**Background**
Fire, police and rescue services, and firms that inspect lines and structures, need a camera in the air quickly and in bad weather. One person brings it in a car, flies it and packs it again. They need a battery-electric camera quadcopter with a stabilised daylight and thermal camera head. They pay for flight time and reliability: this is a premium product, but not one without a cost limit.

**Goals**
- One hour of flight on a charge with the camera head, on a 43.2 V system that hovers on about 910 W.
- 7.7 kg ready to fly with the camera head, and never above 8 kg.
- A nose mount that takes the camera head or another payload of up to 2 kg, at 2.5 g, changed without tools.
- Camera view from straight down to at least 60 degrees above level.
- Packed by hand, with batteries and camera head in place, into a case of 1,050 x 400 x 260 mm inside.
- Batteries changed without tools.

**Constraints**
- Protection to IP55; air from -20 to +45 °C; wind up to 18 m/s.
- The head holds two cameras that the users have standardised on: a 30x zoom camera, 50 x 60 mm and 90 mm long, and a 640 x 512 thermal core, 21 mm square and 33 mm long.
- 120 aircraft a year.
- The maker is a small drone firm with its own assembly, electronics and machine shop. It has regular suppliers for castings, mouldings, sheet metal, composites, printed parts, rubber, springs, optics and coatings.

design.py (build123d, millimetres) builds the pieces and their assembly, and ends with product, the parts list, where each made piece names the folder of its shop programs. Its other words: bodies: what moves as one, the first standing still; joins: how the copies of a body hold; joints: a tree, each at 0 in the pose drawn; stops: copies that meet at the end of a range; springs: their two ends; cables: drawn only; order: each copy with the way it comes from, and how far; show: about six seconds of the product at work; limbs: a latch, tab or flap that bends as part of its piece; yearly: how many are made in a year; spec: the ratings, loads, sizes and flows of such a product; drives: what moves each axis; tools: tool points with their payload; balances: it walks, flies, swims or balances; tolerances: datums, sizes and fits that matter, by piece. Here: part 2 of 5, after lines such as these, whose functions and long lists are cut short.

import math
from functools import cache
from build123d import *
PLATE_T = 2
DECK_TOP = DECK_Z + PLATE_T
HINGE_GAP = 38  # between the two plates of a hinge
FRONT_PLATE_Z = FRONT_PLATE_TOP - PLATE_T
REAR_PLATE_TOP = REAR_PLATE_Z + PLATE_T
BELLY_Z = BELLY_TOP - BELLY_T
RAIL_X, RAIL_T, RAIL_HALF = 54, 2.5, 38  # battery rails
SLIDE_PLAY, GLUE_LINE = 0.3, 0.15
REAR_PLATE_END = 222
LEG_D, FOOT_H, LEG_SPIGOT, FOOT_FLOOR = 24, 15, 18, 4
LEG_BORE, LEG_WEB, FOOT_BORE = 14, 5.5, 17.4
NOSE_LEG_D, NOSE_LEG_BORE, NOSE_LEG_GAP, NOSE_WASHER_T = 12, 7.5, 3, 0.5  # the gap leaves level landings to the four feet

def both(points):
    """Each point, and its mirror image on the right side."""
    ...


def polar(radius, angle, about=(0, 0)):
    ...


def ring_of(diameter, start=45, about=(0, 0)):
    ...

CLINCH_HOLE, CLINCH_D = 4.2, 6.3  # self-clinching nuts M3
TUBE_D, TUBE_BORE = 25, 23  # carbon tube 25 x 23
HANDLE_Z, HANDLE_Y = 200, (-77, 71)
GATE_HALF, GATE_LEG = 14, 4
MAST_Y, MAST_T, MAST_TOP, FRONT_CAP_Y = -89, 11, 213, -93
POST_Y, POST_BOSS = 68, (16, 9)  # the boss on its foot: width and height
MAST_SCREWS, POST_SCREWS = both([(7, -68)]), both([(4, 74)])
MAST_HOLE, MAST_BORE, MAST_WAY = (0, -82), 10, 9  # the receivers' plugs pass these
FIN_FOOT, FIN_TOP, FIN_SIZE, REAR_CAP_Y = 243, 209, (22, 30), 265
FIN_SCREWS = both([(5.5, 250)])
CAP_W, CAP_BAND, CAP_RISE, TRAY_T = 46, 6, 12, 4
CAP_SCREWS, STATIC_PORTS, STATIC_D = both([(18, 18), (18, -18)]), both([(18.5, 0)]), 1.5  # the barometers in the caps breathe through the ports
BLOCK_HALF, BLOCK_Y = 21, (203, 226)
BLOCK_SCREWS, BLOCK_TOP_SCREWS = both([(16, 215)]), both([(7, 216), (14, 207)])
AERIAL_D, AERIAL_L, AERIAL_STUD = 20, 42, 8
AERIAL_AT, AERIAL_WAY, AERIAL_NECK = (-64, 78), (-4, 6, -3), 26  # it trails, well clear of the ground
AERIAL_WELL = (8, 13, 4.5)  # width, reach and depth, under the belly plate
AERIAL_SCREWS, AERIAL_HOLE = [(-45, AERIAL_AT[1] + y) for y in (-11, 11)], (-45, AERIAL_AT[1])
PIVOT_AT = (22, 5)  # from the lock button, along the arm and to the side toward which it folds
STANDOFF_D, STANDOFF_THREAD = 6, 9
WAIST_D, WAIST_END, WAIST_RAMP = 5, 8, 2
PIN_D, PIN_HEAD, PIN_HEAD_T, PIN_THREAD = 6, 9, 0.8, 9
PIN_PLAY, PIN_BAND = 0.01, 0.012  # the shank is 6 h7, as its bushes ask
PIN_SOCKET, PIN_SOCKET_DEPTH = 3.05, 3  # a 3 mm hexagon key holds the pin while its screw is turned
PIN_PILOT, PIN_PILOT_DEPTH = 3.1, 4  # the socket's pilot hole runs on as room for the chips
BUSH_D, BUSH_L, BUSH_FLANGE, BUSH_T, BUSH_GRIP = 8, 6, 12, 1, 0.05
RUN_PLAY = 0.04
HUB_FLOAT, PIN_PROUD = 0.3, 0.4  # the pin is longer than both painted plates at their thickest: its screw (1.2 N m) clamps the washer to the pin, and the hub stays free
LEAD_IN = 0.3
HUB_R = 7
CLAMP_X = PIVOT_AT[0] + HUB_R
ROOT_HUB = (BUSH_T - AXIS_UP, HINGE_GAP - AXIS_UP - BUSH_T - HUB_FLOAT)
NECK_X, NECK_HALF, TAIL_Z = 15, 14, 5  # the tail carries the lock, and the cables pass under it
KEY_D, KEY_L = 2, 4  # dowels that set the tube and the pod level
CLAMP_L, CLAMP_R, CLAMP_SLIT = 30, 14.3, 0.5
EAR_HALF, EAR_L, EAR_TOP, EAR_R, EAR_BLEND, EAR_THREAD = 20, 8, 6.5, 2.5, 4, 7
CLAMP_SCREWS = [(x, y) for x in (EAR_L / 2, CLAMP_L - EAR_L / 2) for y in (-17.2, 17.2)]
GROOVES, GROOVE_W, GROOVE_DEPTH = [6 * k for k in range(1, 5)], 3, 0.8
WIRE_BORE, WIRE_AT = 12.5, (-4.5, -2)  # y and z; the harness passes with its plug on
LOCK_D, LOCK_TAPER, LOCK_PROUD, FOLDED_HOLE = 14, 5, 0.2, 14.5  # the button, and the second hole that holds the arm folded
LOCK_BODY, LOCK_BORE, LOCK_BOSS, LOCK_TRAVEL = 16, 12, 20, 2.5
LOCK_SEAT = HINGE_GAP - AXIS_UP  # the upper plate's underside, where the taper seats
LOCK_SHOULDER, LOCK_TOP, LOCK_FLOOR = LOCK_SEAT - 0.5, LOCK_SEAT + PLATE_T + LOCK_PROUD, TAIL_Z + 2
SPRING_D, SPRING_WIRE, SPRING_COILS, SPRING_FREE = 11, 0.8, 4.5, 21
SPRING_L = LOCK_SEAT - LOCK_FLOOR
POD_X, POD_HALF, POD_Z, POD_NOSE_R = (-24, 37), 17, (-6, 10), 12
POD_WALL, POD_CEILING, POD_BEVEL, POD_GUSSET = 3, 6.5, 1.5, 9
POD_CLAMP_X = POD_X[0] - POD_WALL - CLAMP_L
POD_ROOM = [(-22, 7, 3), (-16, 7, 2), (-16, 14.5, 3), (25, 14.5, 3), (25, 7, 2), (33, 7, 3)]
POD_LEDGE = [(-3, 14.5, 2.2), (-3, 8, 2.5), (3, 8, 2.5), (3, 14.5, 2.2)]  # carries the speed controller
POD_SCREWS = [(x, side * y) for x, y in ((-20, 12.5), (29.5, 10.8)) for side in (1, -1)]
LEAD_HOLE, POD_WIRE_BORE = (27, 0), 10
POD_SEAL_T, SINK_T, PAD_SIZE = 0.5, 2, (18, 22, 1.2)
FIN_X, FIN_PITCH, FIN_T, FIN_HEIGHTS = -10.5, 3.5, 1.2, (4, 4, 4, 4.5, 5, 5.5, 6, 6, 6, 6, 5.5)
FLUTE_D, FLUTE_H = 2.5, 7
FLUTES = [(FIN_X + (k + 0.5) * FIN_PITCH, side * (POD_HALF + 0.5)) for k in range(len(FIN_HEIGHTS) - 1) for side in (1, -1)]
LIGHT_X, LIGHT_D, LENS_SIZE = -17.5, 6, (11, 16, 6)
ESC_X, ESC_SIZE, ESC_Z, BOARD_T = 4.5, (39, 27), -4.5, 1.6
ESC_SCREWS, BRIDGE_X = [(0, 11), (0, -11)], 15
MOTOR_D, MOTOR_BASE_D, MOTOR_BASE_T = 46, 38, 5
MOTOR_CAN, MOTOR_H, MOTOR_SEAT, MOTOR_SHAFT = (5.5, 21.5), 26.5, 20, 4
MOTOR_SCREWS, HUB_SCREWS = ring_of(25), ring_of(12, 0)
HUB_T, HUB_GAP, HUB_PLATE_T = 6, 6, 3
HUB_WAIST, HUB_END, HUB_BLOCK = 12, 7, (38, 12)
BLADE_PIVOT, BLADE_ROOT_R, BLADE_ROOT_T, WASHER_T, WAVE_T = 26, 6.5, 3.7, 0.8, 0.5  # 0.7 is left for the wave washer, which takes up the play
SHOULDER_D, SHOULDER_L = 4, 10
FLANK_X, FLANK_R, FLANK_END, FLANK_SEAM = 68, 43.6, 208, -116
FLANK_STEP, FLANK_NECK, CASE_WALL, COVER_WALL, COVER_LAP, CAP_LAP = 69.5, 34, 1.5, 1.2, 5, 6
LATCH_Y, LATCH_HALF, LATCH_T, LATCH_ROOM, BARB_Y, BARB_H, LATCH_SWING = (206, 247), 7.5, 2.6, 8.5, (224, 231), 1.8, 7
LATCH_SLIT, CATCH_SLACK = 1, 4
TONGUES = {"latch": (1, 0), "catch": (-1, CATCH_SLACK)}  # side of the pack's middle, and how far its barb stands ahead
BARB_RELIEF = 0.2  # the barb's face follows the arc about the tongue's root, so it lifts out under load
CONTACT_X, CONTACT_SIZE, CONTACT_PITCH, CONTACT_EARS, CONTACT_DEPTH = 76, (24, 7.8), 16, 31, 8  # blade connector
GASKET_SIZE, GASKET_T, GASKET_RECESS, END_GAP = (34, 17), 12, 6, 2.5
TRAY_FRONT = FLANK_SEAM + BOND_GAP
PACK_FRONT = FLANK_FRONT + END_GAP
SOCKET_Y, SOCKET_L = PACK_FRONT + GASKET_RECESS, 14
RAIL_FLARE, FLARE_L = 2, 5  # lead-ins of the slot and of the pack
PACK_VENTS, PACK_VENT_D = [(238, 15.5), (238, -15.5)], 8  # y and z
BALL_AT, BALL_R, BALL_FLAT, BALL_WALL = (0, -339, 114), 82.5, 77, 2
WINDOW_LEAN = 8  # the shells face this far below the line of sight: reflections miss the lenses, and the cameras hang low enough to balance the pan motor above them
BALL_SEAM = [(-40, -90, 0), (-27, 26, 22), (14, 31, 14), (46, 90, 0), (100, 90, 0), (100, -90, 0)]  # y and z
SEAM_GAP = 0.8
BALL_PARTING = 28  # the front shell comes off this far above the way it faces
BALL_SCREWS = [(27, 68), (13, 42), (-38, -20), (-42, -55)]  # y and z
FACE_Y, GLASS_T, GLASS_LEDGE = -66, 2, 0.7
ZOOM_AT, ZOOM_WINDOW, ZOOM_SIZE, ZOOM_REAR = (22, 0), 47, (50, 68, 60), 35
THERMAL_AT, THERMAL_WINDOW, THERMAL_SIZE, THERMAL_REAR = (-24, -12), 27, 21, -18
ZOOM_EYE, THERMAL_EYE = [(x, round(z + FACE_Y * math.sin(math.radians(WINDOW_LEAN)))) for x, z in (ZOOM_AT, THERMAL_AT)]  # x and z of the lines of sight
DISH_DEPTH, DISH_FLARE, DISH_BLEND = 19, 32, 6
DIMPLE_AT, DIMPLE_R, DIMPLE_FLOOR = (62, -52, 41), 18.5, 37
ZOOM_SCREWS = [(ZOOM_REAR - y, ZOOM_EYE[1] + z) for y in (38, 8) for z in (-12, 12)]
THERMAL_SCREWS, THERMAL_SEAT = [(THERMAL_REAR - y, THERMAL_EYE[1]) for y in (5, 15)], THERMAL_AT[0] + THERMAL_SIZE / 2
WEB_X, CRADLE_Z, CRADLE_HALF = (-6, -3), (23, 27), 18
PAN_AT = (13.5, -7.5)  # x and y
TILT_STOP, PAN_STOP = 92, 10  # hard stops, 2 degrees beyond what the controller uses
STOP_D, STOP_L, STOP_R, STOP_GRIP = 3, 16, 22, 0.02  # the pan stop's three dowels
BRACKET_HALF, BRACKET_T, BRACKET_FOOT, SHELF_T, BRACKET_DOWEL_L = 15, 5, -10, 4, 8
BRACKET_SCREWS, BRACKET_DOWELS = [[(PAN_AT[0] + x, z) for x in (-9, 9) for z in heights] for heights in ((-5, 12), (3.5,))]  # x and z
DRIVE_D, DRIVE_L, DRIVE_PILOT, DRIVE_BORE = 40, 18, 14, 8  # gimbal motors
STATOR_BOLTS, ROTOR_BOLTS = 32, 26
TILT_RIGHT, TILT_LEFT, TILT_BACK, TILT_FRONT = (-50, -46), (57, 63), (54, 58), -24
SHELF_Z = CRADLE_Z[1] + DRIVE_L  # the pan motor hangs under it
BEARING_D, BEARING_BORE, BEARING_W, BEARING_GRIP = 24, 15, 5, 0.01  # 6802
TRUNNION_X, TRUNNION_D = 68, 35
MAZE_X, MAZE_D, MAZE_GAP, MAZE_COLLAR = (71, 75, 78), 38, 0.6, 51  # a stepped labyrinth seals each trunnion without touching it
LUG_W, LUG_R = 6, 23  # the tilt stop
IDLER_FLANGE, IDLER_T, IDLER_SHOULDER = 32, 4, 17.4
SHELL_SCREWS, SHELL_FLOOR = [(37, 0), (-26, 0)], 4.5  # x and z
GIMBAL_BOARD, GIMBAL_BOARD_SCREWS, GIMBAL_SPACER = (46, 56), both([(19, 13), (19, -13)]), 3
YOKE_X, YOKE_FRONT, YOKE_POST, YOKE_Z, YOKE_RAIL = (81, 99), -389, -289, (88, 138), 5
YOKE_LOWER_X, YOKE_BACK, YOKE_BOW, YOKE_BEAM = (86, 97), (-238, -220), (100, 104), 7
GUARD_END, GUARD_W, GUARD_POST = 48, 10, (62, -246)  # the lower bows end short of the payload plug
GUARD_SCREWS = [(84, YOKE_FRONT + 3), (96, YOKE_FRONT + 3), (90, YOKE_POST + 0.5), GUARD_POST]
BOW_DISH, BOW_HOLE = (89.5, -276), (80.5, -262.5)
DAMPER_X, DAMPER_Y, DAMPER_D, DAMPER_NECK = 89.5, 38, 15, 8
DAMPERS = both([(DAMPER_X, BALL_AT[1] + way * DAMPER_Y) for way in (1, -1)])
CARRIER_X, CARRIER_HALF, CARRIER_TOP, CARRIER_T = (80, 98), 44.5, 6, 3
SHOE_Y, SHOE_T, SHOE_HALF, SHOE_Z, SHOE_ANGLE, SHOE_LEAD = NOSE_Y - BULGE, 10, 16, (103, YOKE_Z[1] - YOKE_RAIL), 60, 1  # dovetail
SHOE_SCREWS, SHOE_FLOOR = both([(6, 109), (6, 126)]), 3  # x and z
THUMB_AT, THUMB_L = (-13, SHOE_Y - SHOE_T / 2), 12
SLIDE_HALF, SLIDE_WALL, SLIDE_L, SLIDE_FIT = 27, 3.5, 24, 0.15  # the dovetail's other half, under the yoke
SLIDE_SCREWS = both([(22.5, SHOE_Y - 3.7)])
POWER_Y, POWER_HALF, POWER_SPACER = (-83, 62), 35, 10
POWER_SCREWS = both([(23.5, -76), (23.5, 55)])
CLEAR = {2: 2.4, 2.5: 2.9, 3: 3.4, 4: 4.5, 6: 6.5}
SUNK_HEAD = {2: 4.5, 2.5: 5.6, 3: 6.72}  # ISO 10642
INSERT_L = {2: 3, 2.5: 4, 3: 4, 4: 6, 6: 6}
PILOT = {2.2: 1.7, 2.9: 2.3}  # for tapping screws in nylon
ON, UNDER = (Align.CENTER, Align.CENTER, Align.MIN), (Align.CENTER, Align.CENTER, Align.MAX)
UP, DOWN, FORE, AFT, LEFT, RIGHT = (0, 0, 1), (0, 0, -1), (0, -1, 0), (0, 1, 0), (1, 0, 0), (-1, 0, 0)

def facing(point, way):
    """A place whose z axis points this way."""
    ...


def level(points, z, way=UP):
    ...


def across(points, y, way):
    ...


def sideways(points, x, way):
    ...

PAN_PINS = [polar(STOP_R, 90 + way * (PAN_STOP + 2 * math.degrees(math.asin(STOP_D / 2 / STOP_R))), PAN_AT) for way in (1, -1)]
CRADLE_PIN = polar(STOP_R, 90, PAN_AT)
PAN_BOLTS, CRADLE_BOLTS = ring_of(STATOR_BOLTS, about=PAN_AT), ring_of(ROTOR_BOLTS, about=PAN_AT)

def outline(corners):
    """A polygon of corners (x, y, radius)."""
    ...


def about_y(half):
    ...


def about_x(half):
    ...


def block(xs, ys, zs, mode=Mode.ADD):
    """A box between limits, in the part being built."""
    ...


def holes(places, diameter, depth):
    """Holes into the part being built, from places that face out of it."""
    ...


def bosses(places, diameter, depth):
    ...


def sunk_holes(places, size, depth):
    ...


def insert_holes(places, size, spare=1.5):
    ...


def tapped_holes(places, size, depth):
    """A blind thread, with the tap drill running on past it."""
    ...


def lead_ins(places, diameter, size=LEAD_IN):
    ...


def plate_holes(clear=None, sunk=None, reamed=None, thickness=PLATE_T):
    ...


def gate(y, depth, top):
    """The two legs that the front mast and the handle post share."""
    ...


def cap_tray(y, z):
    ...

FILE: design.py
@cache
def make_front_mast():
    top, axis = MAST_TOP - DECK_TOP, HANDLE_Z - DECK_TOP
    with BuildPart() as mast:
        gate(MAST_Y, MAST_T, top)
        block((-GATE_HALF, GATE_HALF), (MAST_Y, MAST_Y + MAST_T), (axis - 16, top))
        block((-GATE_HALF, GATE_HALF), (MAST_Y, MAST_Y + 27), (0, 4))
        bosses(level([(0, MAST_HOLE[1] - 0.5)], 0, DOWN), 12.6, top)
        bosses(level(MAST_SCREWS, 0, DOWN), 8, 7.5)
        bosses([facing((0, MAST_Y + MAST_T, axis), FORE)], TUBE_D + 3.6, 12)
        cap_tray(FRONT_CAP_Y, top)
        holes([facing((0, HANDLE_Y[0], axis), FORE)], TUBE_D + 0.3, 15)  # its floor leaves 1.5 mm of wall to the cable's way
        holes(level([(0, MAST_HOLE[1] - 1)], 0, DOWN), MAST_WAY, top + TRAY_T)
        insert_holes(level(MAST_SCREWS, 0, DOWN), 3, 2.5)
    return mast.part


@cache
def make_handle_post():
    axis = HANDLE_Z - DECK_TOP
    with BuildPart() as post:
        gate(POST_Y, 12, axis)
        block((-GATE_HALF, GATE_HALF), (POST_Y, POST_Y + 12), (0, GATE_LEG))
        extrude(outline(about_y([(POST_BOSS[0] / 2, POST_Y + 1, 2), (POST_BOSS[0] / 2, POST_Y + 11, 2)])), POST_BOSS[1])
        bosses([facing((0, POST_Y + 12, axis), AFT)], TUBE_D + 4, 24)
        fillet(post.edges().filter_by(GeomType.CIRCLE).group_by(Axis.Y)[0], 0.8)
        holes([facing((0, HANDLE_Y[1], axis), AFT)], TUBE_D + 0.3, 17)
        insert_holes(level(POST_SCREWS, 0, DOWN), 3, 2.5)
    return post.part


@cache
def make_hinge_block():
    """Stiffens the rear hinges, hoods their cables and carries the rear mast."""
    front, rear = BLOCK_Y
    top, end = HINGE_GAP + PLATE_T, FIN_FOOT + FIN_SIZE[1] / 2
    with BuildPart() as hood:
        extrude(outline(about_y([(BLOCK_HALF, front, 3), (BLOCK_HALF, rear, 6)])), HINGE_GAP)
        bracket = [(REAR_PLATE_END + SLIDE_PLAY, top, 0), (end, top, 0), (end, top - 4, 0), (rear, top - 20, 0), (REAR_PLATE_END + SLIDE_PLAY, top - 20, 0)]
        extrude(Plane.YZ * outline(bracket), FIN_SIZE[0] / 2, both=True)
        extrude(outline(about_y([(BLOCK_HALF - 3, front, 0), (12, front + 7, 4), (12, REAR_PLATE_END, 5)])), HINGE_GAP - 8, mode=Mode.SUBTRACT)
        holes([facing((0, FIN_FOOT - 3, top + 3), (0, 1, 1))], MAST_WAY, 31)
        holes(level(FIN_SCREWS, top), CLEAR[3], 20)
        holes(level(FIN_SCREWS, top - 4), 6.4, 16)
        insert_holes(level(BLOCK_SCREWS, 0, DOWN), 3, 3)
        insert_holes(level(BLOCK_TOP_SCREWS, HINGE_GAP), 2.5)
    return hood.part


@cache
def make_rear_mast():
    top = FIN_TOP - REAR_PLATE_TOP
    with BuildPart() as mast:
        for y, z in ((FIN_FOOT, 0), (REAR_CAP_Y - 3, top)):
            with BuildSketch(Plane.XY.offset(z)):
                with Locations((0, y)):
                    RectangleRounded(*FIN_SIZE, 6)
        loft()
        cap_tray(REAR_CAP_Y, top)
        for y, z in ((FIN_FOOT - 6, 0), (REAR_CAP_Y - 5, top + TRAY_T)):  # the antenna cable's way
            with BuildSketch(Plane.XY.offset(z)):
                with Locations((0, y)):
                    Ellipse(MAST_WAY / 2, MAST_WAY / 2 + 1.5)
        loft(mode=Mode.SUBTRACT)
        insert_holes(level(FIN_SCREWS, 0, DOWN), 3)
    return mast.part


@cache
def make_antenna_cap():
    with BuildPart() as cap:
        for inset, mode in ((0, Mode.ADD), (1.6, Mode.SUBTRACT)):
            for width, radius, z in ((CAP_W, 5, 0), (CAP_W, 5, CAP_BAND - inset / 2), (CAP_W - 16, 4, CAP_BAND + 8 - inset / 2), (14, 3, CAP_BAND + CAP_RISE - inset)):
                with BuildSketch(Plane.XY.offset(z)):
                    with Locations((0, 0)):
                        RectangleRounded(width - 2 * inset, width - 2 * inset, radius - inset / 2)
            loft(ruled=True, mode=mode)
        bosses(level(CAP_SCREWS, 0, DOWN), 6, CAP_BAND + 0.8)
        holes(level(CAP_SCREWS, 0, DOWN), PILOT[2.2], CAP_BAND + 0.1)
    return cap.part


AERIAL_SEAT = facing(Vector(*AERIAL_AT, BELLY_Z) + Vector(AERIAL_WAY).normalized() * AERIAL_NECK, AERIAL_WAY)


@cache
def make_aerial_mount():
    (x, y), (width, reach, depth) = AERIAL_AT, AERIAL_WELL
    with BuildPart() as mount:
        extrude(outline([(x - 10, y - 14, 10), (-39, y - 16, 4), (-39, y + 16, 4), (x - 10, y + 14, 12)]).moved(Pos(0, 0, BELLY_Z)), -6)
        bosses([AERIAL_SEAT], AERIAL_D, AERIAL_NECK + 8)
        bosses(level(AERIAL_SCREWS, BELLY_Z), 7, 10)
        split(bisect_by=Plane.XY.offset(BELLY_Z), keep=Keep.BOTTOM)
        insert_holes([AERIAL_SEAT], 6, AERIAL_NECK - INSERT_L[6])
        block((x, AERIAL_HOLE[0] + 3), (y - 2.5, y + 2.5), (BELLY_Z - depth, BELLY_Z), Mode.SUBTRACT)  # the coaxial cable's way
        with BuildSketch(Plane((x, y, BELLY_Z), x_dir=(*AERIAL_WAY[:2], 0), z_dir=UP)):  # the slanted bore ends in a well with upright walls
            with Locations(((reach - width / 2) / 2, 0)):
                RectangleRounded(reach + width / 2, width, 3)
        extrude(amount=-depth, mode=Mode.SUBTRACT)
        holes(level(AERIAL_SCREWS, BELLY_Z), PILOT[2.9], 8.7)
    return mount.part


@cache
def make_leg():
    with BuildPart() as leg:
        with BuildSketch(Plane.XZ):
            Polygon((LEG_BORE / 2, FOOT_FLOOR), (LEG_SPIGOT / 2 - 0.5, FOOT_FLOOR), (LEG_SPIGOT / 2, FOOT_FLOOR + 0.5), (LEG_SPIGOT / 2, FOOT_H), (LEG_D / 2, FOOT_H), (LEG_D / 2, BELLY_Z),
                    (CLEAR[4] / 2, BELLY_Z), (CLEAR[4] / 2, BELLY_Z - LEG_WEB), (LEG_BORE / 2, BELLY_Z - LEG_WEB), align=None)
        revolve(axis=Axis.Z)
    return leg.part


@cache
def make_nose_leg():
    """Hangs under a front arm's stop post. It catches the nose when the batteries are out and only the rear arms are folded."""
    length = FRONT_PLATE_Z - NOSE_LEG_GAP
    with BuildPart() as leg:
        Cylinder(NOSE_LEG_D / 2, length, align=UNDER)
        fillet(leg.edges().sort_by(Axis.Z)[0], 1)
        holes(level([(0, 0)], 0), CLEAR[3], LEG_WEB)
        holes(level([(0, 0)], -length, DOWN), NOSE_LEG_BORE, length - LEG_WEB)
    return leg.part


# ================================================================ batteries: x, y as on the left side; z from the body's middle
def flank_section(inset=0):
    with BuildSketch() as section:
        with Locations((FLANK_X, 0)):
            Circle(FLANK_R - inset)
        add(flank_trim(inset), mode=Mode.INTERSECT)
    return section.sketch


def flank_trim(inset):
    """What the frame's wall and lips leave of the round flank."""
    return outline(about_x([(RAIL_X + inset, FLANK_NECK - inset, 0), (FLANK_STEP + inset, FLANK_NECK - inset, 0), (FLANK_STEP + inset, 50, 0), (120, 50, 0)]))


def flank_form(inset):
    """A cylinder along the body, with a ball for its rear end."""
    with BuildPart() as form:
        r = FLANK_R - inset
        with BuildSketch():
            add(outline([(FLANK_X, TRAY_FRONT, 0), (FLANK_X - r, TRAY_FRONT, 0), (FLANK_X - r, FLANK_END, 0), (FLANK_X, FLANK_END, 0)]))
            with Locations((FLANK_X, FLANK_END)):
                Circle(r)
            split(bisect_by=Plane.YZ.offset(FLANK_X), keep=Keep.BOTTOM)
        revolve(axis=Axis((FLANK_X, 0, 0), AFT))
    return form.part


def flank_shell(outer, inner):
    with BuildPart() as shell:
        add(flank_form(outer))
        add(flank_form(inner), mode=Mode.SUBTRACT)
        split(bisect_by=Plane.YZ.offset(FLANK_STEP))
    return shell.part


@cache
def make_battery_cover():
    with BuildPart() as cover:
        add(flank_shell(0, COVER_WALL))
        split(bisect_by=Plane.YZ.offset(FLANK_STEP + GLUE_LINE))
    return cover.part


@cache
def make_battery_tray():
    """Holds the cells, runs in the rail, and has a lip on which the cover is bonded."""
    root, tip = LATCH_Y
    with BuildPart() as tray:
        add(flank_form(0))
        extrude(Plane.XZ * flank_trim(0), 300, both=True, mode=Mode.INTERSECT)
        add(flank_shell(-1, COVER_WALL + GLUE_LINE), mode=Mode.SUBTRACT)
        split(bisect_by=Plane.YZ.offset(FLANK_STEP + COVER_LAP), keep=Keep.BOTTOM)
        for y, taper in ((TRAY_FRONT, 1), (TRAY_FRONT + 2 * FLARE_L, 0), (FLANK_END - 10, 0)):  # the flange, with a tapered nose
            with BuildSketch(Plane.XZ.offset(-y)):
                with Locations((RAIL_X + RAIL_T / 2, 0)):
                    Rectangle(RAIL_T - 1.5 * taper, 2 * (RAIL_HALF - 1.5 * RAIL_FLARE * taper))
        loft(ruled=True)
        with BuildPart(mode=Mode.SUBTRACT):
            add(flank_form(2 * COVER_WALL))
            extrude(Plane.XZ * flank_trim(CASE_WALL), 300, both=True, mode=Mode.INTERSECT)
            block((RAIL_X, RAIL_X + LATCH_ROOM + CASE_WALL), (root - 3, tip + 10), (-LATCH_HALF - 3, LATCH_HALF + 3), Mode.SUBTRACT)
        block((FLANK_STEP + CASE_WALL, FLANK_STEP + COVER_LAP), (FLANK_SEAM, TRAY_FRONT + CAP_LAP + 0.3), (-FLANK_R, FLANK_R), Mode.SUBTRACT)
        block((RAIL_X, RAIL_X + LATCH_ROOM), (root, tip + 10), (-LATCH_HALF - 1, LATCH_HALF + 1), Mode.SUBTRACT)
        holes(sideways(PACK_VENTS, RAIL_X, RIGHT), PACK_VENT_D, CASE_WALL)
        for side, ahead in TONGUES.values():  # each barb has a ramp in front and a square face behind; one thumb presses both tongues
            ramp, face = [y - ahead for y in BARB_Y]
            tongue = [(RAIL_X, root, 0), (RAIL_X, ramp, 0), (RAIL_X - BARB_H, face - 1.5, 0), (RAIL_X - BARB_H, face - BARB_RELIEF, 0), (RAIL_X, face, 0),
                      (RAIL_X, tip - 9, 0), (RAIL_X - 0.2, tip, 0), (RAIL_X + LATCH_T, tip, 0), (RAIL_X + LATCH_T, root, 0)]
            extrude(outline(tongue).moved(Pos(0, 0, side * LATCH_SLIT / 2)), LATCH_HALF - LATCH_SLIT / 2, dir=(0, 0, side))
    return tray.part


def contact_plan(size, radius, y):
    with BuildSketch(Plane.XZ.offset(-y)) as plan:
        with Locations((CONTACT_X, 0)):
            RectangleRounded(*size, radius)
    return plan.sketch

@cache
def make_battery_cap():
    length, (width, height) = FLANK_SEAM - PACK_FRONT, CONTACT_SIZE
    with BuildPart() as cap:
        for inset, mode in ((0, Mode.ADD), (CASE_WALL + 0.2, Mode.SUBTRACT)):
            with BuildPart(mode=mode):
                with Locations(facing((FLANK_X, FLANK_SEAM, 0), FORE)):
                    form = Cylinder(FLANK_R - inset, length - inset, align=ON, mode=Mode.PRIVATE)
                add(form.fillet(14 - inset, [form.edges().sort_by(Axis.Y)[0]]))
                extrude(Plane.XZ * flank_trim(inset), 300, both=True, mode=Mode.INTERSECT)
                back = RAIL_X + inset  # the flat back leads in
                extrude(outline([(back, PACK_FRONT, 0), (back + RAIL_FLARE, PACK_FRONT, 0), (back, PACK_FRONT + 2 * FLARE_L, 0)]), FLANK_R, both=True, mode=Mode.SUBTRACT)
        with BuildSketch(Plane.XZ.offset(-FLANK_SEAM)):  # the spigot that is bonded into tray and cover
            add(flank_section(COVER_WALL + GLUE_LINE))
            add(flank_trim(CASE_WALL + 0.1), mode=Mode.INTERSECT)
            add(flank_section(CASE_WALL + 1.6), mode=Mode.SUBTRACT)
        extrude(amount=CAP_LAP, both=True)
        # the gasket's recess and the socket's sleeve
        extrude(contact_plan([side + 3.4 for side in GASKET_SIZE], 6.5, PACK_FRONT), -GASKET_RECESS - CASE_WALL)
        extrude(contact_plan((width + 6.4, height + 6.4), 4.5, SOCKET_Y), -SOCKET_L)
        extrude(contact_plan([side + 0.4 for side in GASKET_SIZE], 5.2, PACK_FRONT), -GASKET_RECESS, mode=Mode.SUBTRACT)
        extrude(contact_plan((width + 3.2, height + 3.2), 3.1, SOCKET_Y), -SOCKET_L, mode=Mode.SUBTRACT)
    return cap.part


@cache
def make_battery_gasket():
    """Closed-cell silicone foam round the contacts."""
    with BuildPart() as gasket:
        with BuildSketch():
            RectangleRounded(*GASKET_SIZE, 5)
            RectangleRounded(CONTACT_SIZE[0] + 0.6, CONTACT_SIZE[1] + 0.6, 2, mode=Mode.SUBTRACT)
        extrude(amount=GASKET_T)
    return gasket.part


# ================================================================ arms
def clamp_section():
    with BuildSketch() as section:
        Circle(CLAMP_R)
        Rectangle(2 * EAR_HALF, 2 * EAR_TOP)
        fillet([v for v in section.vertices() if abs(v.Y - EAR_TOP) < 1e-6 and abs(v.X) < CLAMP_R], EAR_BLEND)
        Circle(TUBE_D / 2, mode=Mode.SUBTRACT)
        split(bisect_by=Plane.XZ.offset(-CLAMP_SLIT), keep=Keep.BOTTOM)
    return section.sketch


def clamp_half(hole):
    """The upper half of a tube clamp, with four ears, from x = 0."""
    plan = [(0, EAR_HALF, 0), (EAR_L, EAR_HALF, EAR_R), (EAR_L, CLAMP_R, 3), (CLAMP_L - EAR_L, CLAMP_R, 3), (CLAMP_L - EAR_L, EAR_HALF, EAR_R), (CLAMP_L, EAR_HALF, 0)]
    with BuildPart() as half:
        extrude(Plane.YZ * clamp_section(), CLAMP_L)
        extrude(outline(about_x(plan)), CLAMP_R + 1, mode=Mode.INTERSECT)
        holes(level(CLAMP_SCREWS, EAR_TOP + 1), hole, EAR_TOP + 1)
    return half.part


def clamp_grooves(start):
    for x in GROOVES:
        block((start + x - GROOVE_W / 2, start + x + GROOVE_W / 2), (-CLAMP_R, CLAMP_R), (CLAMP_R - GROOVE_DEPTH, CLAMP_R), Mode.SUBTRACT)


@cache
def make_clamp_cap():
    with BuildPart() as cap:
        add(clamp_half(CLEAR[2.5]))
        clamp_grooves(0)
    return cap.part


KEY_X = CLAMP_L / 2


@cache
def make_arm_root():
    """For an arm that folds anticlockwise. The lock button stands on the z axis, the pivot beside the tube's end, and the tube leaves along x."""
    low, high = ROOT_HUB
    with BuildPart() as root:
        extrude(outline([(NECK_X, -NECK_HALF, 2), (CLAMP_X, -EAR_HALF, 0), (CLAMP_X, EAR_HALF, 0), (NECK_X, NECK_HALF, 2)]), CLAMP_R, both=True)
        with BuildSketch(Plane.XY.offset(TAIL_Z)) as tail:
            Circle(LOCK_BOSS / 2)
            add(outline(about_x([(0, LOCK_BOSS / 2, 0), (NECK_X + 3, NECK_HALF + 1, 0)])))
        extrude(amount=CLAMP_R - TAIL_Z)
        bosses(level([(0, 0)], LOCK_SHOULDER), LOCK_BOSS, LOCK_SHOULDER - TAIL_Z)
        bosses(level([PIVOT_AT], high), 2 * HUB_R - 0.4, high - low)
        extrude(Plane.YZ.offset(CLAMP_X) * clamp_section().rotate(Axis.Z, 180), CLAMP_L)
        holes([facing((CLAMP_X, *WIRE_AT), LEFT)], WIRE_BORE, CLAMP_X - NECK_X)
        holes(level([(CLAMP_X + x, y) for x, y in CLAMP_SCREWS], 0), 2.5, EAR_TOP + 1)
        holes(level([(CLAMP_X + KEY_X, 0)], -CLAMP_R, DOWN), KEY_D - STOP_GRIP, 3)
        holes(level([PIVOT_AT], high), BUSH_D, high - low)
        lead_ins(level([PIVOT_AT], high) + level([PIVOT_AT], low, DOWN), BUSH_D)
        holes(level([(0, 0)], LOCK_SHOULDER), LOCK_BODY, LOCK_SHOULDER - LOCK_FLOOR)
        holes(level([(0, 0)], LOCK_FLOOR), 4, LOCK_FLOOR - TAIL_Z)  # lets rain out
        lead_ins(level([(0, 0)], LOCK_SHOULDER), LOCK_BODY)
    return root.part


@cache
def make_mirrored_arm_root():
    with BuildPart() as root:
        add(mirror(make_arm_root(), Plane.XZ, mode=Mode.PRIVATE))
    return root.part


@cache
def make_standoff():
    with BuildPart() as standoff:
        half = [(0, 0), (STANDOFF_D / 2 - 0.2, 0), (STANDOFF_D / 2, 0.2), (STANDOFF_D / 2, WAIST_END), (WAIST_D / 2, WAIST_END + WAIST_RAMP)]
        with BuildSketch(Plane.XZ):
            Polygon(*half, *[(r, HINGE_GAP - z) for r, z in half[::-1]], align=None)
        revolve(axis=Axis.Z)
        tapped_holes([facing((0, 0, HINGE_GAP), UP), facing((0, 0, 0), DOWN)], 3, STANDOFF_THREAD)
    return standoff.part


@cache
def make_stop_post():
    """A plain standoff: it carries the rubber sleeve on which the open arm rests."""
    with BuildPart() as post:
        Cylinder(STANDOFF_D / 2, HINGE_GAP, align=ON)
        chamfer(post.edges().filter_by(GeomType.CIRCLE), 0.2)
        tapped_holes([facing((0, 0, HINGE_GAP), UP), facing((0, 0, 0), DOWN)], 3, STANDOFF_THREAD)
    return post.part


PIN_L = HINGE_GAP + 2 * PLATE_T + PIN_PROUD


@cache
def make_pivot_pin():
    with BuildPart() as pin:
        Cylinder((PIN_D - PIN_PLAY) / 2, PIN_L, align=UNDER)
        Cylinder(PIN_HEAD / 2, PIN_HEAD_T, align=ON)
        rims = pin.edges().filter_by(GeomType.CIRCLE).sort_by(Axis.Z)
        chamfer([rims[0], rims[-1]], 0.3)
        tapped_holes([facing((0, 0, -PIN_L), DOWN)], 4, PIN_THREAD)
        holes(level([(0, 0)], PIN_HEAD_T), PIN_PILOT, PIN_PILOT_DEPTH)
        with BuildSketch(Plane.XY.offset(PIN_HEAD_T)):
            RegularPolygon(PIN_SOCKET / 2, 6, major_radius=False)
        extrude(amount=-PIN_SOCKET_DEPTH, mode=Mode.SUBTRACT)
    return pin.part


# The lock's nose as diameter and height, from its top to its shoulder
LOCK_NOSE = [(LOCK_D - 2 * (z - LOCK_SEAT) * math.tan(math.radians(LOCK_TAPER)), z) for z in (LOCK_TOP - LEAD_IN, LOCK_SHOULDER)]
LOCK_NOSE.insert(0, (LOCK_NOSE[0][0] - 2 * LEAD_IN, LOCK_TOP))
LOCK_FOOT = LOCK_FLOOR + LOCK_TRAVEL


@cache
def make_lock_pin():
    """The lock button. It rides under the upper plate, greased, and springs into one hole when the arm is open and another when it is folded.
    Its taper is too slight to cam out, and takes up the play; a fingertip follows it right through the hole."""
    r = (LOCK_BODY - RUN_PLAY) / 2
    with BuildPart() as pin:
        with BuildSketch(Plane.XZ):
            Polygon((0, LOCK_SEAT), (LOCK_BORE / 2, LOCK_SEAT), (LOCK_BORE / 2, LOCK_FOOT), (r - LEAD_IN, LOCK_FOOT), (r, LOCK_FOOT + LEAD_IN), (r, LOCK_SHOULDER),
                    *[(diameter / 2, z) for diameter, z in LOCK_NOSE[::-1]], (0, LOCK_TOP), align=None)
        revolve(axis=Axis.Z)
    return pin.part


@cache
def make_lock_spring():
    return sleeve(SPRING_D, SPRING_D - 2 * SPRING_WIRE, SPRING_L)


def pod_plan():
    return outline(about_x([(POD_X[0], POD_HALF, 0), (POD_X[1], POD_HALF, POD_NOSE_R)]))


@cache
def make_pod():
    """The motor stands on the z axis; the tube comes in from -x."""
    low, high = POD_Z
    wall = POD_X[0] - POD_WALL
    with BuildPart() as pod:
        extrude(pod_plan().moved(Pos(0, 0, low)), high - low)
        chamfer(pod.edges().group_by(Axis.Z)[-1].filter_by(lambda edge: edge.center().X > POD_X[0] + 1), POD_BEVEL)
        holes(level(FLUTES, low, DOWN), FLUTE_D, FLUTE_H)
        eaves = high - POD_BEVEL
        extrude(Plane.YZ.offset(wall) * outline(about_y([(POD_HALF, -CLAMP_R, 8), (POD_HALF, eaves, 0), (POD_HALF - CLAMP_R + eaves, CLAMP_R, 4)])), POD_WALL)
        extrude(outline(about_x([(wall, EAR_HALF, 0), (wall + POD_GUSSET, POD_HALF, 0)])).moved(Pos(0, 0, CLAMP_SLIT)), EAR_TOP - CLAMP_SLIT)
        add(Pos(POD_CLAMP_X, 0, 0) * clamp_half(2.5))
        clamp_grooves(POD_CLAMP_X)
        extrude(outline(about_x(POD_ROOM)).moved(Pos(0, 0, low)), ESC_Z + BOARD_T - low, mode=Mode.SUBTRACT)
        extrude(outline(about_x(POD_ROOM[:3] + POD_LEDGE + POD_ROOM[3:])).moved(Pos(0, 0, low)), POD_CEILING - low, mode=Mode.SUBTRACT)
        holes([facing((wall, 0, 0), RIGHT)], POD_WIRE_BORE, POD_ROOM[0][0] + 1 - wall)
        holes(level(MOTOR_SCREWS, high), CLEAR[3], high - POD_CEILING)
        holes(level([LEAD_HOLE], high), POD_WIRE_BORE, high - POD_CEILING)
        holes(level([(POD_CLAMP_X + KEY_X, 0)], CLAMP_R), KEY_D - STOP_GRIP, 3)
        tapped_holes(level(POD_SCREWS, low, DOWN), 2.5, 7)
        tapped_holes(level(ESC_SCREWS, ESC_Z + BOARD_T, DOWN), 2, 6)
    return pod.part


@cache
def make_pod_seal():
    with BuildPart() as seal:
        with BuildSketch():
            add(pod_plan())
            add(outline(about_x(POD_ROOM)), mode=Mode.SUBTRACT)
            with Locations(*POD_SCREWS):
                Circle(CLEAR[2.5] / 2, mode=Mode.SUBTRACT)
        extrude(amount=POD_SEAL_T)
    return seal.part


def sink_section():
    """Along the arm and down from the sink's top face."""
    with BuildSketch() as section:
        add(outline([(POD_X[0], 0, 0), (POD_X[1], 0, 0), (POD_X[1], -SINK_T, 0), (POD_X[0], -SINK_T, 0)]))
        for k, height in enumerate(FIN_HEIGHTS):
            with Locations((FIN_X + k * FIN_PITCH, -SINK_T)):
                Rectangle(FIN_T, height, align=(Align.CENTER, Align.MAX))
    return section.sketch


@cache
def make_heat_sink():
    with BuildPart() as sink:
        extrude(Plane.XZ * sink_section(), POD_HALF, both=True)
        extrude(pod_plan(), -10, mode=Mode.INTERSECT)
        holes(level(POD_SCREWS, 0), CLEAR[2.5], SINK_T)
        holes(level([(LIGHT_X, 0)], 0), LIGHT_D, SINK_T)
    return sink.part


@cache
def make_pod_hood():
    """Slides over the motor's leads once they are laid, and is bedded in silicone."""
    with BuildPart() as hood:
        extrude(outline(about_x([(13, POD_HALF - 2, 0), (POD_X[1], POD_HALF - 2, POD_NOSE_R - 2)])), 4.8)
        fillet(hood.edges().group_by(Axis.Z)[-1].filter_by(lambda edge: edge.center().X > 14), 3)
        extrude(Plane.XZ * outline([(30, 0, 0), (30, 4, 0), (POD_X[1] + 2.2, 4, 3), (POD_X[1] + 2.2, -13, 1), (POD_X[1] + 0.1, -13, 0), (POD_X[1] + 0.1, 0, 0)]), 5, both=True)
        Cylinder(MOTOR_BASE_D / 2 + 0.4, 6, align=ON, mode=Mode.SUBTRACT)
        block((13, 33), (-4.5, 4.5), (0, 3.6), Mode.SUBTRACT)
        block((POD_X[1] + 1.4, POD_X[1] + 3), (-3, 3), (-7.5, -6.3), Mode.SUBTRACT)  # a nick for a fingernail
        split(bisect_by=Plane.YZ.offset(15))
    return hood.part


@cache
def make_light_lens():
    with BuildPart() as lens:
        Box(*LENS_SIZE, align=UNDER)
        fillet(lens.edges().filter_by(lambda edge: edge.center().Z < -1), 2.5)
        holes([facing((0, 0, 0), UP)], LIGHT_D + 1, 4)
    return lens.part


def hub_plan():
    with BuildSketch() as plan:
        SlotCenterToCenter(2 * BLADE_PIVOT, 2 * HUB_END)
        Circle(HUB_WAIST)
        fillet([v for v in plan.vertices() if abs(abs(v.Y) - HUB_END) < 1e-6 and abs(v.X) < HUB_WAIST], 10)
    return plan.sketch


BLADE_PIVOTS = both([(BLADE_PIVOT, 0)])
SHOULDER_SEAT = HUB_T + HUB_GAP + HUB_PLATE_T - SHOULDER_L


@cache
def make_hub():
    top = HUB_T + HUB_GAP
    with BuildPart() as hub:
        extrude(hub_plan(), HUB_T)
        with BuildSketch() as middle:  # the block between the blades, whose ends are their stops
            RectangleRounded(*HUB_BLOCK, 2)
            Circle(HUB_WAIST - 2)
            fillet([v for v in middle.vertices() if abs(abs(v.Y) - HUB_BLOCK[1] / 2) < 1e-6 and abs(v.X) < HUB_WAIST], 5)
        extrude(amount=top)
        holes(level([(0, 0)], top), MOTOR_SHAFT, top)
        holes(level(HUB_SCREWS, top), CLEAR[2.5], top)
        holes(level(BLADE_PIVOTS, HUB_T), 3, HUB_T)
        holes(level(BLADE_PIVOTS, HUB_T), SHOULDER_D, HUB_T - SHOULDER_SEAT)
    return hub.part


@cache
def make_hub_plate():
    with BuildPart() as plate:
        extrude(hub_plan(), HUB_PLATE_T)
        holes(level([(0, 0)], HUB_PLATE_T), 3, HUB_PLATE_T)
        holes(level(BLADE_PIVOTS, HUB_PLATE_T), SHOULDER_D, HUB_PLATE_T)
        holes(level(HUB_SCREWS, HUB_PLATE_T), CLEAR[2.5], HUB_PLATE_T)
    return plate.part


# ================================================================ gimbal: what turns with the ball is drawn about its centre, looking along -y
def shoe_section(grow=0):
    """The dovetail in plan, from the nose's face."""
    wide = SHOE_HALF + SHOE_T / math.tan(math.radians(SHOE_ANGLE))
    plan = outline(about_y([(SHOE_HALF, 0, 0), (wide, -SHOE_T, 2.5)]))
    return offset(plan, grow, kind=Kind.INTERSECTION, mode=Mode.PRIVATE) if grow else plan


@cache
def make_payload_shoe():
    low, high = SHOE_Z
    with BuildPart() as shoe:
        extrude(shoe_section(), high - low)
        chamfer(shoe.edges().group_by(Axis.Z)[-1].filter_by(lambda edge: edge.center().Y < -1), SHOE_LEAD)
        places = across([(x, z - low) for x, z in SHOE_SCREWS], -SHOE_T, FORE)
        holes(places, CLEAR[3], SHOE_T)
        holes(places, 6, SHOE_T - SHOE_FLOOR)
        tapped_holes(level([(THUMB_AT[0], THUMB_AT[1] - SHOE_Y)], high - low), 4, THUMB_L - 2)
    return shoe.part


@cache
def make_payload_slide():
    """Screwed under the yoke, it drops over the shoe."""
    with BuildPart() as slide:
        with BuildSketch():
            add(outline(about_y([(SLIDE_HALF, -SLIDE_PLAY, 0), (SLIDE_HALF, -SHOE_T - SLIDE_WALL, 3)])))
            add(shoe_section(SLIDE_FIT), mode=Mode.SUBTRACT)
        extrude(amount=-SLIDE_L)
        mouth = slide.edges().group_by(Axis.Z)[0].filter_by(lambda edge: abs(edge.center().X) < SLIDE_HALF - 4 and -SHOE_T - 1 < edge.center().Y < -1)
        chamfer(mouth, SHOE_LEAD)
        tapped_holes(level([(x, y - SHOE_Y) for x, y in SLIDE_SCREWS], 0), 3, 9)
    return slide.part


def yoke_plan(half, back, knee, shoulder, radius):
    """What a bow encloses: straight along the nose, then at a slant to the side frames."""
    return outline(about_y([(shoulder, back, radius), (half, knee, radius), (half, YOKE_FRONT, 1)]))


YOKE_MIDDLES = both([(DAMPER_X - 1.5, BALL_AT[1])])
YOKE_CLEAR = {2: both(GUARD_SCREWS), 3: SLIDE_SCREWS, 4: [THUMB_AT]}


def yoke_rim():
    return yoke_plan(YOKE_X[1], YOKE_BACK[1], -272, 40, 55)


@cache
def make_yoke():
    """The bow of plate that carries the ball. It rests on the shoe, and the thumb screw clamps it there from above."""
    inner = YOKE_X[0]
    with BuildPart() as yoke:
        with BuildSketch():
            add(yoke_rim())
            add(yoke_plan(inner, YOKE_BACK[0], -280, 34, 45), mode=Mode.SUBTRACT)
            add(outline(about_y([(inner, YOKE_POST - 20, 0), (inner, YOKE_FRONT, 0)])), mode=Mode.SUBTRACT)
            add(outline(about_y([(SLIDE_HALF, SHOE_Y - SLIDE_PLAY, 2), (SLIDE_HALF, YOKE_BACK[1] - 4, 0)])))
            for side in (1, -1):  # the rails swell round their middle holes
                add(outline([(side * x, BALL_AT[1] + y, radius) for x, y, radius in ((inner, -20, 0), (inner - 3, 0, 60), (inner, 20, 0), (DAMPER_X, 0, 0))]))
        extrude(amount=YOKE_RAIL)
        holes(level(DAMPERS, YOKE_RAIL), DAMPER_NECK, YOKE_RAIL)
        holes(level(YOKE_MIDDLES, YOKE_RAIL), 11, YOKE_RAIL)
        plate_holes(YOKE_CLEAR, thickness=YOKE_RAIL)
    return yoke.part


@cache
def make_left_guard():
    """The open frame under the yoke that keeps knocks off a carrier: two posts, the lower rail, and the lower bow."""
    (inner, outer), low, top = YOKE_X, YOKE_Z[0], YOKE_Z[1] - YOKE_RAIL
    post = [(inner, top, 0), (outer, top, 0), (YOKE_LOWER_X[1], low + 2, 0), (YOKE_LOWER_X[0], low + 2, 0)]
    window = [(inner + 2.5, top - 6.5, 1.5), (outer - 2.5, top - 6.5, 1.5), (YOKE_LOWER_X[1] - 3, low + 9, 1.5), (YOKE_LOWER_X[0] + 3, low + 9, 1.5)]
    with BuildPart() as guard:
        with BuildSketch(Plane.XY.offset(YOKE_BOW[0])):
            add(yoke_rim())
            add(offset(yoke_rim(), -GUARD_W, mode=Mode.PRIVATE), mode=Mode.SUBTRACT)
            add(outline([(GUARD_END, YOKE_BACK[1], 0), (outer, YOKE_BACK[1], 0), (outer, YOKE_POST - 2, 0), (GUARD_END, YOKE_POST - 2, 0)]), mode=Mode.INTERSECT)
        extrude(amount=YOKE_BOW[1] - YOKE_BOW[0])
        block(YOKE_LOWER_X, (YOKE_FRONT, YOKE_POST + 1), (low, low + YOKE_BEAM))
        for y, thickness in ((YOKE_FRONT + 0.5, 3), (YOKE_POST - 3, 7)):
            with BuildSketch(Plane.XZ.offset(-y)):
                add(outline(post))
                add(outline(window), mode=Mode.SUBTRACT)
            extrude(amount=-thickness)
        bosses(level([GUARD_POST], top), 6, top - YOKE_BOW[0] - 1)
        bosses(level(GUARD_SCREWS[:3], top), 5.4, 6.5)
        holes(level(GUARD_SCREWS, top), PILOT[2.2], 5.5)
        dishes = level([(sum(YOKE_LOWER_X) / 2, BALL_AT[1] + k * DAMPER_Y) for k in (-1, 0, 1)], low, DOWN)
        holes(dishes, 8.5, 2)
        holes(dishes, 5, YOKE_BEAM)
        holes(level([BOW_DISH], YOKE_BOW[0], DOWN), 7, 1.5)
        holes(level([BOW_DISH, BOW_HOLE], YOKE_BOW[0], DOWN), 2.5, YOKE_BOW[1] - YOKE_BOW[0])
    return guard.part


@cache
def make_right_guard():
    with BuildPart() as guard:
        add(mirror(make_left_guard(), Plane.YZ, mode=Mode.PRIVATE))
    return guard.part


@cache
def make_carrier():
    """Hangs on two dampers and holds one end of the tilt axis; drawn for the left side."""
    (inner, outer), top = CARRIER_X, CARRIER_TOP
    with BuildSketch() as web:
        add(outline(about_y([(CARRIER_HALF, top, 0), (CARRIER_HALF, -4, 3), (14, -16, 25)])))
        with Locations((0, -3)):
            Circle(6.5, mode=Mode.SUBTRACT)
        with Locations(*both([(20, -4.5)])):
            Circle(5, mode=Mode.SUBTRACT)
        for side in (1, -1):
            add(outline([(side * 27, 1, 1), (side * 42, 1, 0.8), (side * 27, -8, 1)]), mode=Mode.SUBTRACT)
    with BuildPart() as carrier:
        extrude(Plane.YZ.offset(outer) * web.sketch, -2.5)
        extrude(Plane.YZ.offset(inner) * web.sketch, 2.5)
        bosses([facing((TRUNNION_X, 0, 0), RIGHT)], TRUNNION_D, inner + 2.5 - TRUNNION_X)
        chamfer(carrier.edges().sort_by(Axis.X)[0], 0.8)
        bosses([facing((MAZE_X[1], 0, 0), RIGHT)], MAZE_D, MAZE_X[2] - MAZE_X[1])  # the labyrinth's step and the tilt stop's lug
        block(MAZE_X[1:], (-LUG_W / 2, LUG_W / 2), (-LUG_R, 1 - MAZE_D / 2))
        holes([facing((TRUNNION_X + 4, 0, 0), RIGHT)], TRUNNION_D - 3.6, inner + 2.5 - TRUNNION_X - 4)
        block((inner, outer), (-CARRIER_HALF, CARRIER_HALF), (top - CARRIER_T, top))
        holes([facing((TRUNNION_X, 0, 0), RIGHT)], DRIVE_PILOT + 0.2, 4)
        holes(sideways(ring_of(ROTOR_BOLTS), TRUNNION_X, RIGHT), CLEAR[2.5], 4)
        holes(sideways(ring_of(ROTOR_BOLTS)[2:], outer, LEFT), 5.6, 3)
        holes(level([(DAMPER_X, DAMPER_Y), (DAMPER_X, -DAMPER_Y)], top), DAMPER_NECK, CARRIER_T)
        holes(level([(DAMPER_X, 0)], top), 8, CARRIER_T)
    return carrier.part


TILT_KEY_HOLES = ring_of(STATOR_BOLTS) + GIMBAL_BOARD_SCREWS[0::2]
THERMAL_FLOOR = 3


@cache
def make_tilt_frame():
    """A U inside the ball: the tilt motor and the board on its right arm, the idler bearing in its left, the pan bracket on its back."""
    (right_out, right_in), (left_in, left_out), (back_in, back_out), half = TILT_RIGHT, TILT_LEFT, TILT_BACK, CRADLE_HALF
    plan = [(right_out, TILT_FRONT, 0), (right_out, 42, 8), (-36, back_out, 8), (47, back_out, 8), (left_out, 38, 8), (left_out, -half, 0), (left_in, -half, 0), (left_in, 37, 6),
            (45, back_in, 6), (-34, back_in, 6), (right_in, 40.5, 6), (right_in, TILT_FRONT, 0)]
    with BuildPart() as frame:
        extrude(outline(plan), half, both=True)
        holes(sideways([(0, 0)], left_out, LEFT), BEARING_D - BEARING_GRIP, BEARING_W)
        holes(sideways([(0, 0)], left_out, LEFT), BEARING_D - 2, left_out - left_in)
        lead_ins(sideways([(0, 0)], left_out, LEFT), BEARING_D)
        holes(sideways(TILT_KEY_HOLES, left_out, LEFT), 5, left_out - left_in)  # the key reaches the screws of the right arm through these
        holes(sideways([(0, 0)], right_out, RIGHT), DRIVE_PILOT, 4)
        holes(sideways(ring_of(STATOR_BOLTS), right_out, RIGHT), CLEAR[2.5], 4)
        holes(sideways(GIMBAL_BOARD_SCREWS, right_out, RIGHT), 2.5, 4)
        holes(across(BRACKET_SCREWS, back_out, AFT), CLEAR[2.5], 4)
        holes(across(BRACKET_DOWELS, back_out, AFT), STOP_D + STOP_GRIP, 4)
        holes(across(SHELL_SCREWS, back_out, AFT), 3, 4)
    return frame.part


@cache
def make_pan_bracket():
    """Stands on the tilt frame's back and reaches over the cameras; the pan motor hangs under it."""
    back, front, top = TILT_BACK[0], PAN_AT[1] - STATOR_BOLTS / 2, SHELF_Z + SHELF_T
    profile = [(back, BRACKET_FOOT, 0), (back, 30, 8), (33, top, 8), (front, top, 0), (front, SHELF_Z, 0), (25, SHELF_Z, 8), (back - BRACKET_T, 24, 8), (back - BRACKET_T, BRACKET_FOOT, 0)]
    with BuildPart() as bracket:
        extrude(Plane.YZ.offset(PAN_AT[0]) * outline(profile), BRACKET_HALF, both=True)
        holes(level([PAN_AT], top), DRIVE_PILOT, SHELF_T)
        lead_ins(level([PAN_AT], SHELF_Z, DOWN), DRIVE_PILOT)
        holes(level(PAN_BOLTS, top), CLEAR[2.5], SHELF_T)
        holes(level(PAN_PINS, top), STOP_D - STOP_GRIP, SHELF_T)
        holes(across(BRACKET_SCREWS, back, AFT), 2.5, BRACKET_T)
        holes(across(BRACKET_DOWELS, back, AFT), STOP_D - STOP_GRIP, BRACKET_T)
    return bracket.part


def cradle_windows():
    with BuildSketch() as windows:
        with Locations((12, -4)):
            RectangleRounded(20, 32, 4)
        with Locations((-15, 3)):
            RectangleRounded(12, 24, 4)
    return windows.sketch


@cache
def make_cradle():
    """An L under the pan motor: the zoom camera on one side of its web, the thermal core on a pad on the other."""
    (right, left), (under, top), (x, y) = WEB_X, CRADLE_Z, PAN_AT
    front, rear, nose, low = y - CRADLE_HALF, y + STOP_R + 4, THERMAL_REAR - THERMAL_SIZE + 1, THERMAL_EYE[1] - 5
    web = [(front, top, 0), (rear, top, 0), (rear, under - 2, 7), (ZOOM_REAR - 3, 8, 7), (ZOOM_REAR - 3, low, 3), (nose, low, 0), (nose, low + 10, 0), (front, 4, 7)]
    with BuildPart() as cradle:
        block((right, x + CRADLE_HALF), (front, rear), CRADLE_Z)
        extrude(Plane.YZ.offset(right) * outline(web), left - right)
        block((THERMAL_SEAT, right), (nose, THERMAL_REAR), (low, low + 10))
        extrude(Plane.YZ.offset(right) * cradle_windows(), left - right, mode=Mode.SUBTRACT)
        holes(sideways(ZOOM_SCREWS, left, LEFT), CLEAR[2], left - right)
        holes(sideways(THERMAL_SCREWS, left, LEFT), CLEAR[2], left - THERMAL_SEAT)
        holes(sideways(THERMAL_SCREWS, left, LEFT), 4.5, left - THERMAL_SEAT - THERMAL_FLOOR)
        holes(level([PAN_AT], top), DRIVE_PILOT, 2)
        holes(level(CRADLE_BOLTS, top), CLEAR[2.5], top - under)
        holes(level([CRADLE_PIN], top), STOP_D - STOP_GRIP, top - under)
    return cradle.part

@cache
def make_idler_shaft():
    """Hollow, for the gimbal's cable. z = 0 is the face on the carrier."""
    r, seat = (BEARING_BORE + BEARING_GRIP) / 2, TILT_LEFT[1] - TRUNNION_X
    with BuildPart() as shaft:
        with BuildSketch(Plane.XZ):
            Polygon((DRIVE_BORE / 2, 1.5), (DRIVE_BORE / 2, seat - 5.5), (r - 0.4, seat - 5.5), (r, seat - 5.1), (r, seat), (IDLER_SHOULDER / 2, seat),
                    (IDLER_SHOULDER / 2, -IDLER_T), (IDLER_FLANGE / 2, -IDLER_T), (IDLER_FLANGE / 2, 0), (DRIVE_PILOT / 2, 0), (DRIVE_PILOT / 2, 1.2), (DRIVE_PILOT / 2 - 0.3, 1.5), align=None)
        revolve(axis=Axis.Z)
        holes(level(ring_of(ROTOR_BOLTS), 0), 2.5, IDLER_T)
    return shaft.part


@cache
def ball_form(inset):
    with BuildPart() as form:
        with BuildSketch(Plane.XZ):
            Circle(BALL_R - inset)
            Rectangle(2 * (BALL_FLAT - inset), BALL_R + 5, align=(Align.CENTER, Align.MIN), mode=Mode.INTERSECT)
        revolve(axis=Axis.X)
    return form.part


def through_ball(sketch):
    return extrude(Plane.YZ * sketch, BALL_R + 5, both=True, mode=Mode.PRIVATE)


BALL_SCREW_WAYS = [Vector(point).normalized() for point in both([(math.sqrt(BALL_R**2 - y * y - z * z), y, z) for y, z in BALL_SCREWS])]
WINDOWS = ((ZOOM_AT, ZOOM_WINDOW), (THERMAL_AT, THERMAL_WINDOW))


def on_ball(radius):
    return [facing(way * radius, way) for way in BALL_SCREW_WAYS]


def round_windows(margin):
    """The outline that runs round both windows."""
    (a, big), (b, small) = [(at, diameter / 2 + margin) for at, diameter in WINDOWS]
    line, spread = math.degrees(math.atan2(b[1] - a[1], b[0] - a[0])), math.degrees(math.acos((big - small) / math.dist(a, b)))
    with BuildSketch() as sketch:
        with BuildLine():
            ThreePointArc(*[polar(big, line + turn, a) for turn in (spread, 180, -spread)])
            ThreePointArc(*[polar(small, line + turn, b) for turn in (-spread, 0, spread)])
            for turn in (spread, -spread):
                Line(polar(big, line + turn, a), polar(small, line + turn, b))
        make_face()
    return sketch.sketch


def face_recesses(grow):
    """The dish round the windows and the dimple above them, cut from the part being built."""
    loft([Plane.XZ.offset(-FACE_Y - 2 * grow) * round_windows(1.5 + grow / 2), Plane.XZ.offset(DISH_DEPTH - FACE_Y) * round_windows(1.5 + DISH_FLARE + 2 * grow)], ruled=True, mode=Mode.SUBTRACT)
    with BuildPart(mode=Mode.PRIVATE) as dimple:
        with Locations(DIMPLE_AT):
            Sphere(DIMPLE_R + grow)
        split(bisect_by=Plane.XY.offset(DIMPLE_FLOOR - grow))
    add(dimple.part, mode=Mode.SUBTRACT)


@cache
def make_front_shell():
    with BuildPart() as room:
        add(ball_form(BALL_WALL))
        face_recesses(BALL_WALL)
    with BuildPart() as shell:
        add(ball_form(0))
        face_recesses(0)
        ball = shell.faces().filter_by(GeomType.SPHERE).sort_by(SortBy.AREA)[-1]
        fillet([edge for edge in ball.edges() if edge.center().Y < FACE_Y + 6], DISH_BLEND)
        add(room.part, mode=Mode.SUBTRACT)
        add(through_ball(outline(BALL_SEAM)), mode=Mode.SUBTRACT)
        add(through_ball(offset(outline(BALL_SEAM), SEAM_GAP, mode=Mode.PRIVATE)) - ball_form(SEAM_GAP), mode=Mode.SUBTRACT)
        for at, diameter in WINDOWS:
            holes(across([at], FACE_Y - 4, FORE), diameter + 0.2, 4 + GLASS_T)
            holes(across([at], FACE_Y, FORE), diameter - 2 * GLASS_LEDGE, 6)
        holes(on_ball(BALL_R + 1), SUNK_HEAD[2], 1.1)
        sunk_holes(on_ball(BALL_R - 0.1), 2, 3)
    return shell.part


def lug_way():
    """What the carrier's lug sweeps between the tilt stops, in y and z."""
    reach = LUG_R + 1
    with BuildSketch() as way:
        add(outline([(0, 0, 0), *[(*polar(2 * reach, angle - 90), 0) for angle in (-TILT_STOP, -45, 0, 45, TILT_STOP)]]))
        for turn in (TILT_STOP, -TILT_STOP):
            Rectangle(LUG_W, reach, rotation=turn, align=(Align.CENTER, Align.MAX))
        Circle(reach, mode=Mode.INTERSECT)
        Circle(MAZE_D / 2 + MAZE_GAP)
    return way.sketch


@cache
def make_rear_shell():
    region, upright = outline(BALL_SEAM), Rot(-WINDOW_LEAN, 0, 0)
    seats, floors = [[upright * place for place in across(SHELL_SCREWS, y, FORE)] for y in (TILT_BACK[1], TILT_BACK[1] + SHELL_FLOOR)]
    with BuildSketch() as lip:  # the lip under the front shell; it is open at the sides, where the tilt frame goes in
        add(offset(region, 12, mode=Mode.PRIVATE))
        add(offset(region, -5, mode=Mode.PRIVATE), mode=Mode.SUBTRACT)
        Rectangle(300, 58, rotation=-BALL_PARTING, mode=Mode.SUBTRACT)
    with BuildSketch() as reach:
        add(region)
        add(lip.sketch)
    with BuildPart() as posts:
        bosses(seats, 9.5, 25)
        add(ball_form(1), mode=Mode.INTERSECT)
    with BuildPart() as shell:
        add(ball_form(0))
        add(ball_form(2 * BALL_WALL + 0.2), mode=Mode.SUBTRACT)
        add(through_ball(reach.sketch), mode=Mode.INTERSECT)
        add(ball_form(-1) - ball_form(BALL_WALL + 0.2) - through_ball(region), mode=Mode.SUBTRACT)
        add(ball_form(BALL_WALL) - through_ball(lip.sketch), mode=Mode.SUBTRACT)
        add(posts.part)
        for side in (1, -1):  # the labyrinth's collar
            bosses([facing((side * MAZE_X[0], 0, 0), (-side, 0, 0))], MAZE_COLLAR, BALL_FLAT - 1 - MAZE_X[0])
            extrude(upright * (Plane.YZ.offset(side * (MAZE_X[1] - MAZE_GAP)) * lug_way()), 5, dir=(side, 0, 0), mode=Mode.SUBTRACT)
        holes(sideways([(0, 0)], BALL_R, LEFT), TRUNNION_D + 2 * MAZE_GAP, 2 * BALL_R)
        holes(seats, CLEAR[3], SHELL_FLOOR)
        holes(floors, 6.5, 25)
        bosses(on_ball(BALL_R - 3), 6.5, 3.5)
        holes(on_ball(BALL_R), 3, 8)
    return shell.part


# ================================================================ boards
def bare_board(size, centre, screws, hole):
    with BuildPart() as board:
        with BuildSketch():
            with Locations(centre):
                RectangleRounded(*size, 3)
            with Locations(*screws):
                Circle(hole / 2, mode=Mode.SUBTRACT)
        extrude(amount=BOARD_T)
    return board.part


@cache
def make_power_board():
    return bare_board((2 * POWER_HALF, POWER_Y[1] - POWER_Y[0]), (0, sum(POWER_Y) / 2), POWER_SCREWS, 2.7)


@cache
def make_gimbal_board():
    return bare_board(GIMBAL_BOARD, (0, 0), GIMBAL_BOARD_SCREWS, 2.7)


# ================================================================ bought parts
@cache
def sleeve(outer, bore, length):
    with BuildPart() as part:
        Cylinder(outer / 2, length, align=ON)
        if bore:
            Cylinder(bore / 2, length, align=ON, mode=Mode.SUBTRACT)
    return part.part


SCREW_HEADS = {"ISO4762": {2: (3.8, 2), 2.5: (4.5, 2.5), 3: (5.5, 3), 4: (7, 4)}, "ISO7380": {2.5: (4.7, 1.4), 3: (5.7, 1.65), 4: (7.6, 2.2)},
               "ISO7045": {2: (4, 1.6)}, "TAPPING": {2.2: (4.2, 1.8), 2.9: (5.5, 2.4)}}


@cache
def make_screw(kind, d, length):
    with BuildPart() as screw:
        Cylinder(d / 2, length, align=UNDER)
        if kind == "ISO10642":
            head, top = SUNK_HEAD[d], 0
            Cone(d / 2, head / 2, (head - d) / 2, align=UNDER)
        else:
            head, top = SCREW_HEADS[kind][d]
            Cylinder(head / 2, top, align=ON)
            fillet(screw.edges().sort_by(Axis.Z)[-1], top * (0.1 if kind == "ISO4762" else 0.8))
        with BuildSketch(Plane.XY.offset(top)):
            RegularPolygon(d * 0.3, 6, major_radius=False)
        extrude(amount=-d * 0.35, mode=Mode.SUBTRACT)
    return screw.part


@cache
def make_insert(size):
    with BuildPart() as insert:
        Cylinder((size + 1) / 2, INSERT_L[size], align=UNDER)
        Cylinder(size / 2, INSERT_L[size], align=UNDER, mode=Mode.SUBTRACT)
    return insert.part


@cache
def make_nut(bore, flats, height):
    with BuildPart() as nut:
        with BuildSketch():
            RegularPolygon(flats / 2, 6, major_radius=False)
            Circle(bore / 2, mode=Mode.SUBTRACT)
        extrude(amount=height)
    return nut.part


@cache
def make_clinch_nut():
    with BuildPart() as nut:
        Cylinder(CLINCH_D / 2, 1.5, align=ON)
        Cylinder(CLINCH_HOLE / 2, 0.9, align=UNDER)
        Cylinder(1.5, 4, mode=Mode.SUBTRACT)
    return nut.part


@cache
def make_dowel(diameter, length):
    with BuildPart() as dowel:
        Cylinder(diameter / 2, length, align=ON)
        chamfer(dowel.edges().filter_by(GeomType.CIRCLE), diameter / 10)
    return dowel.part
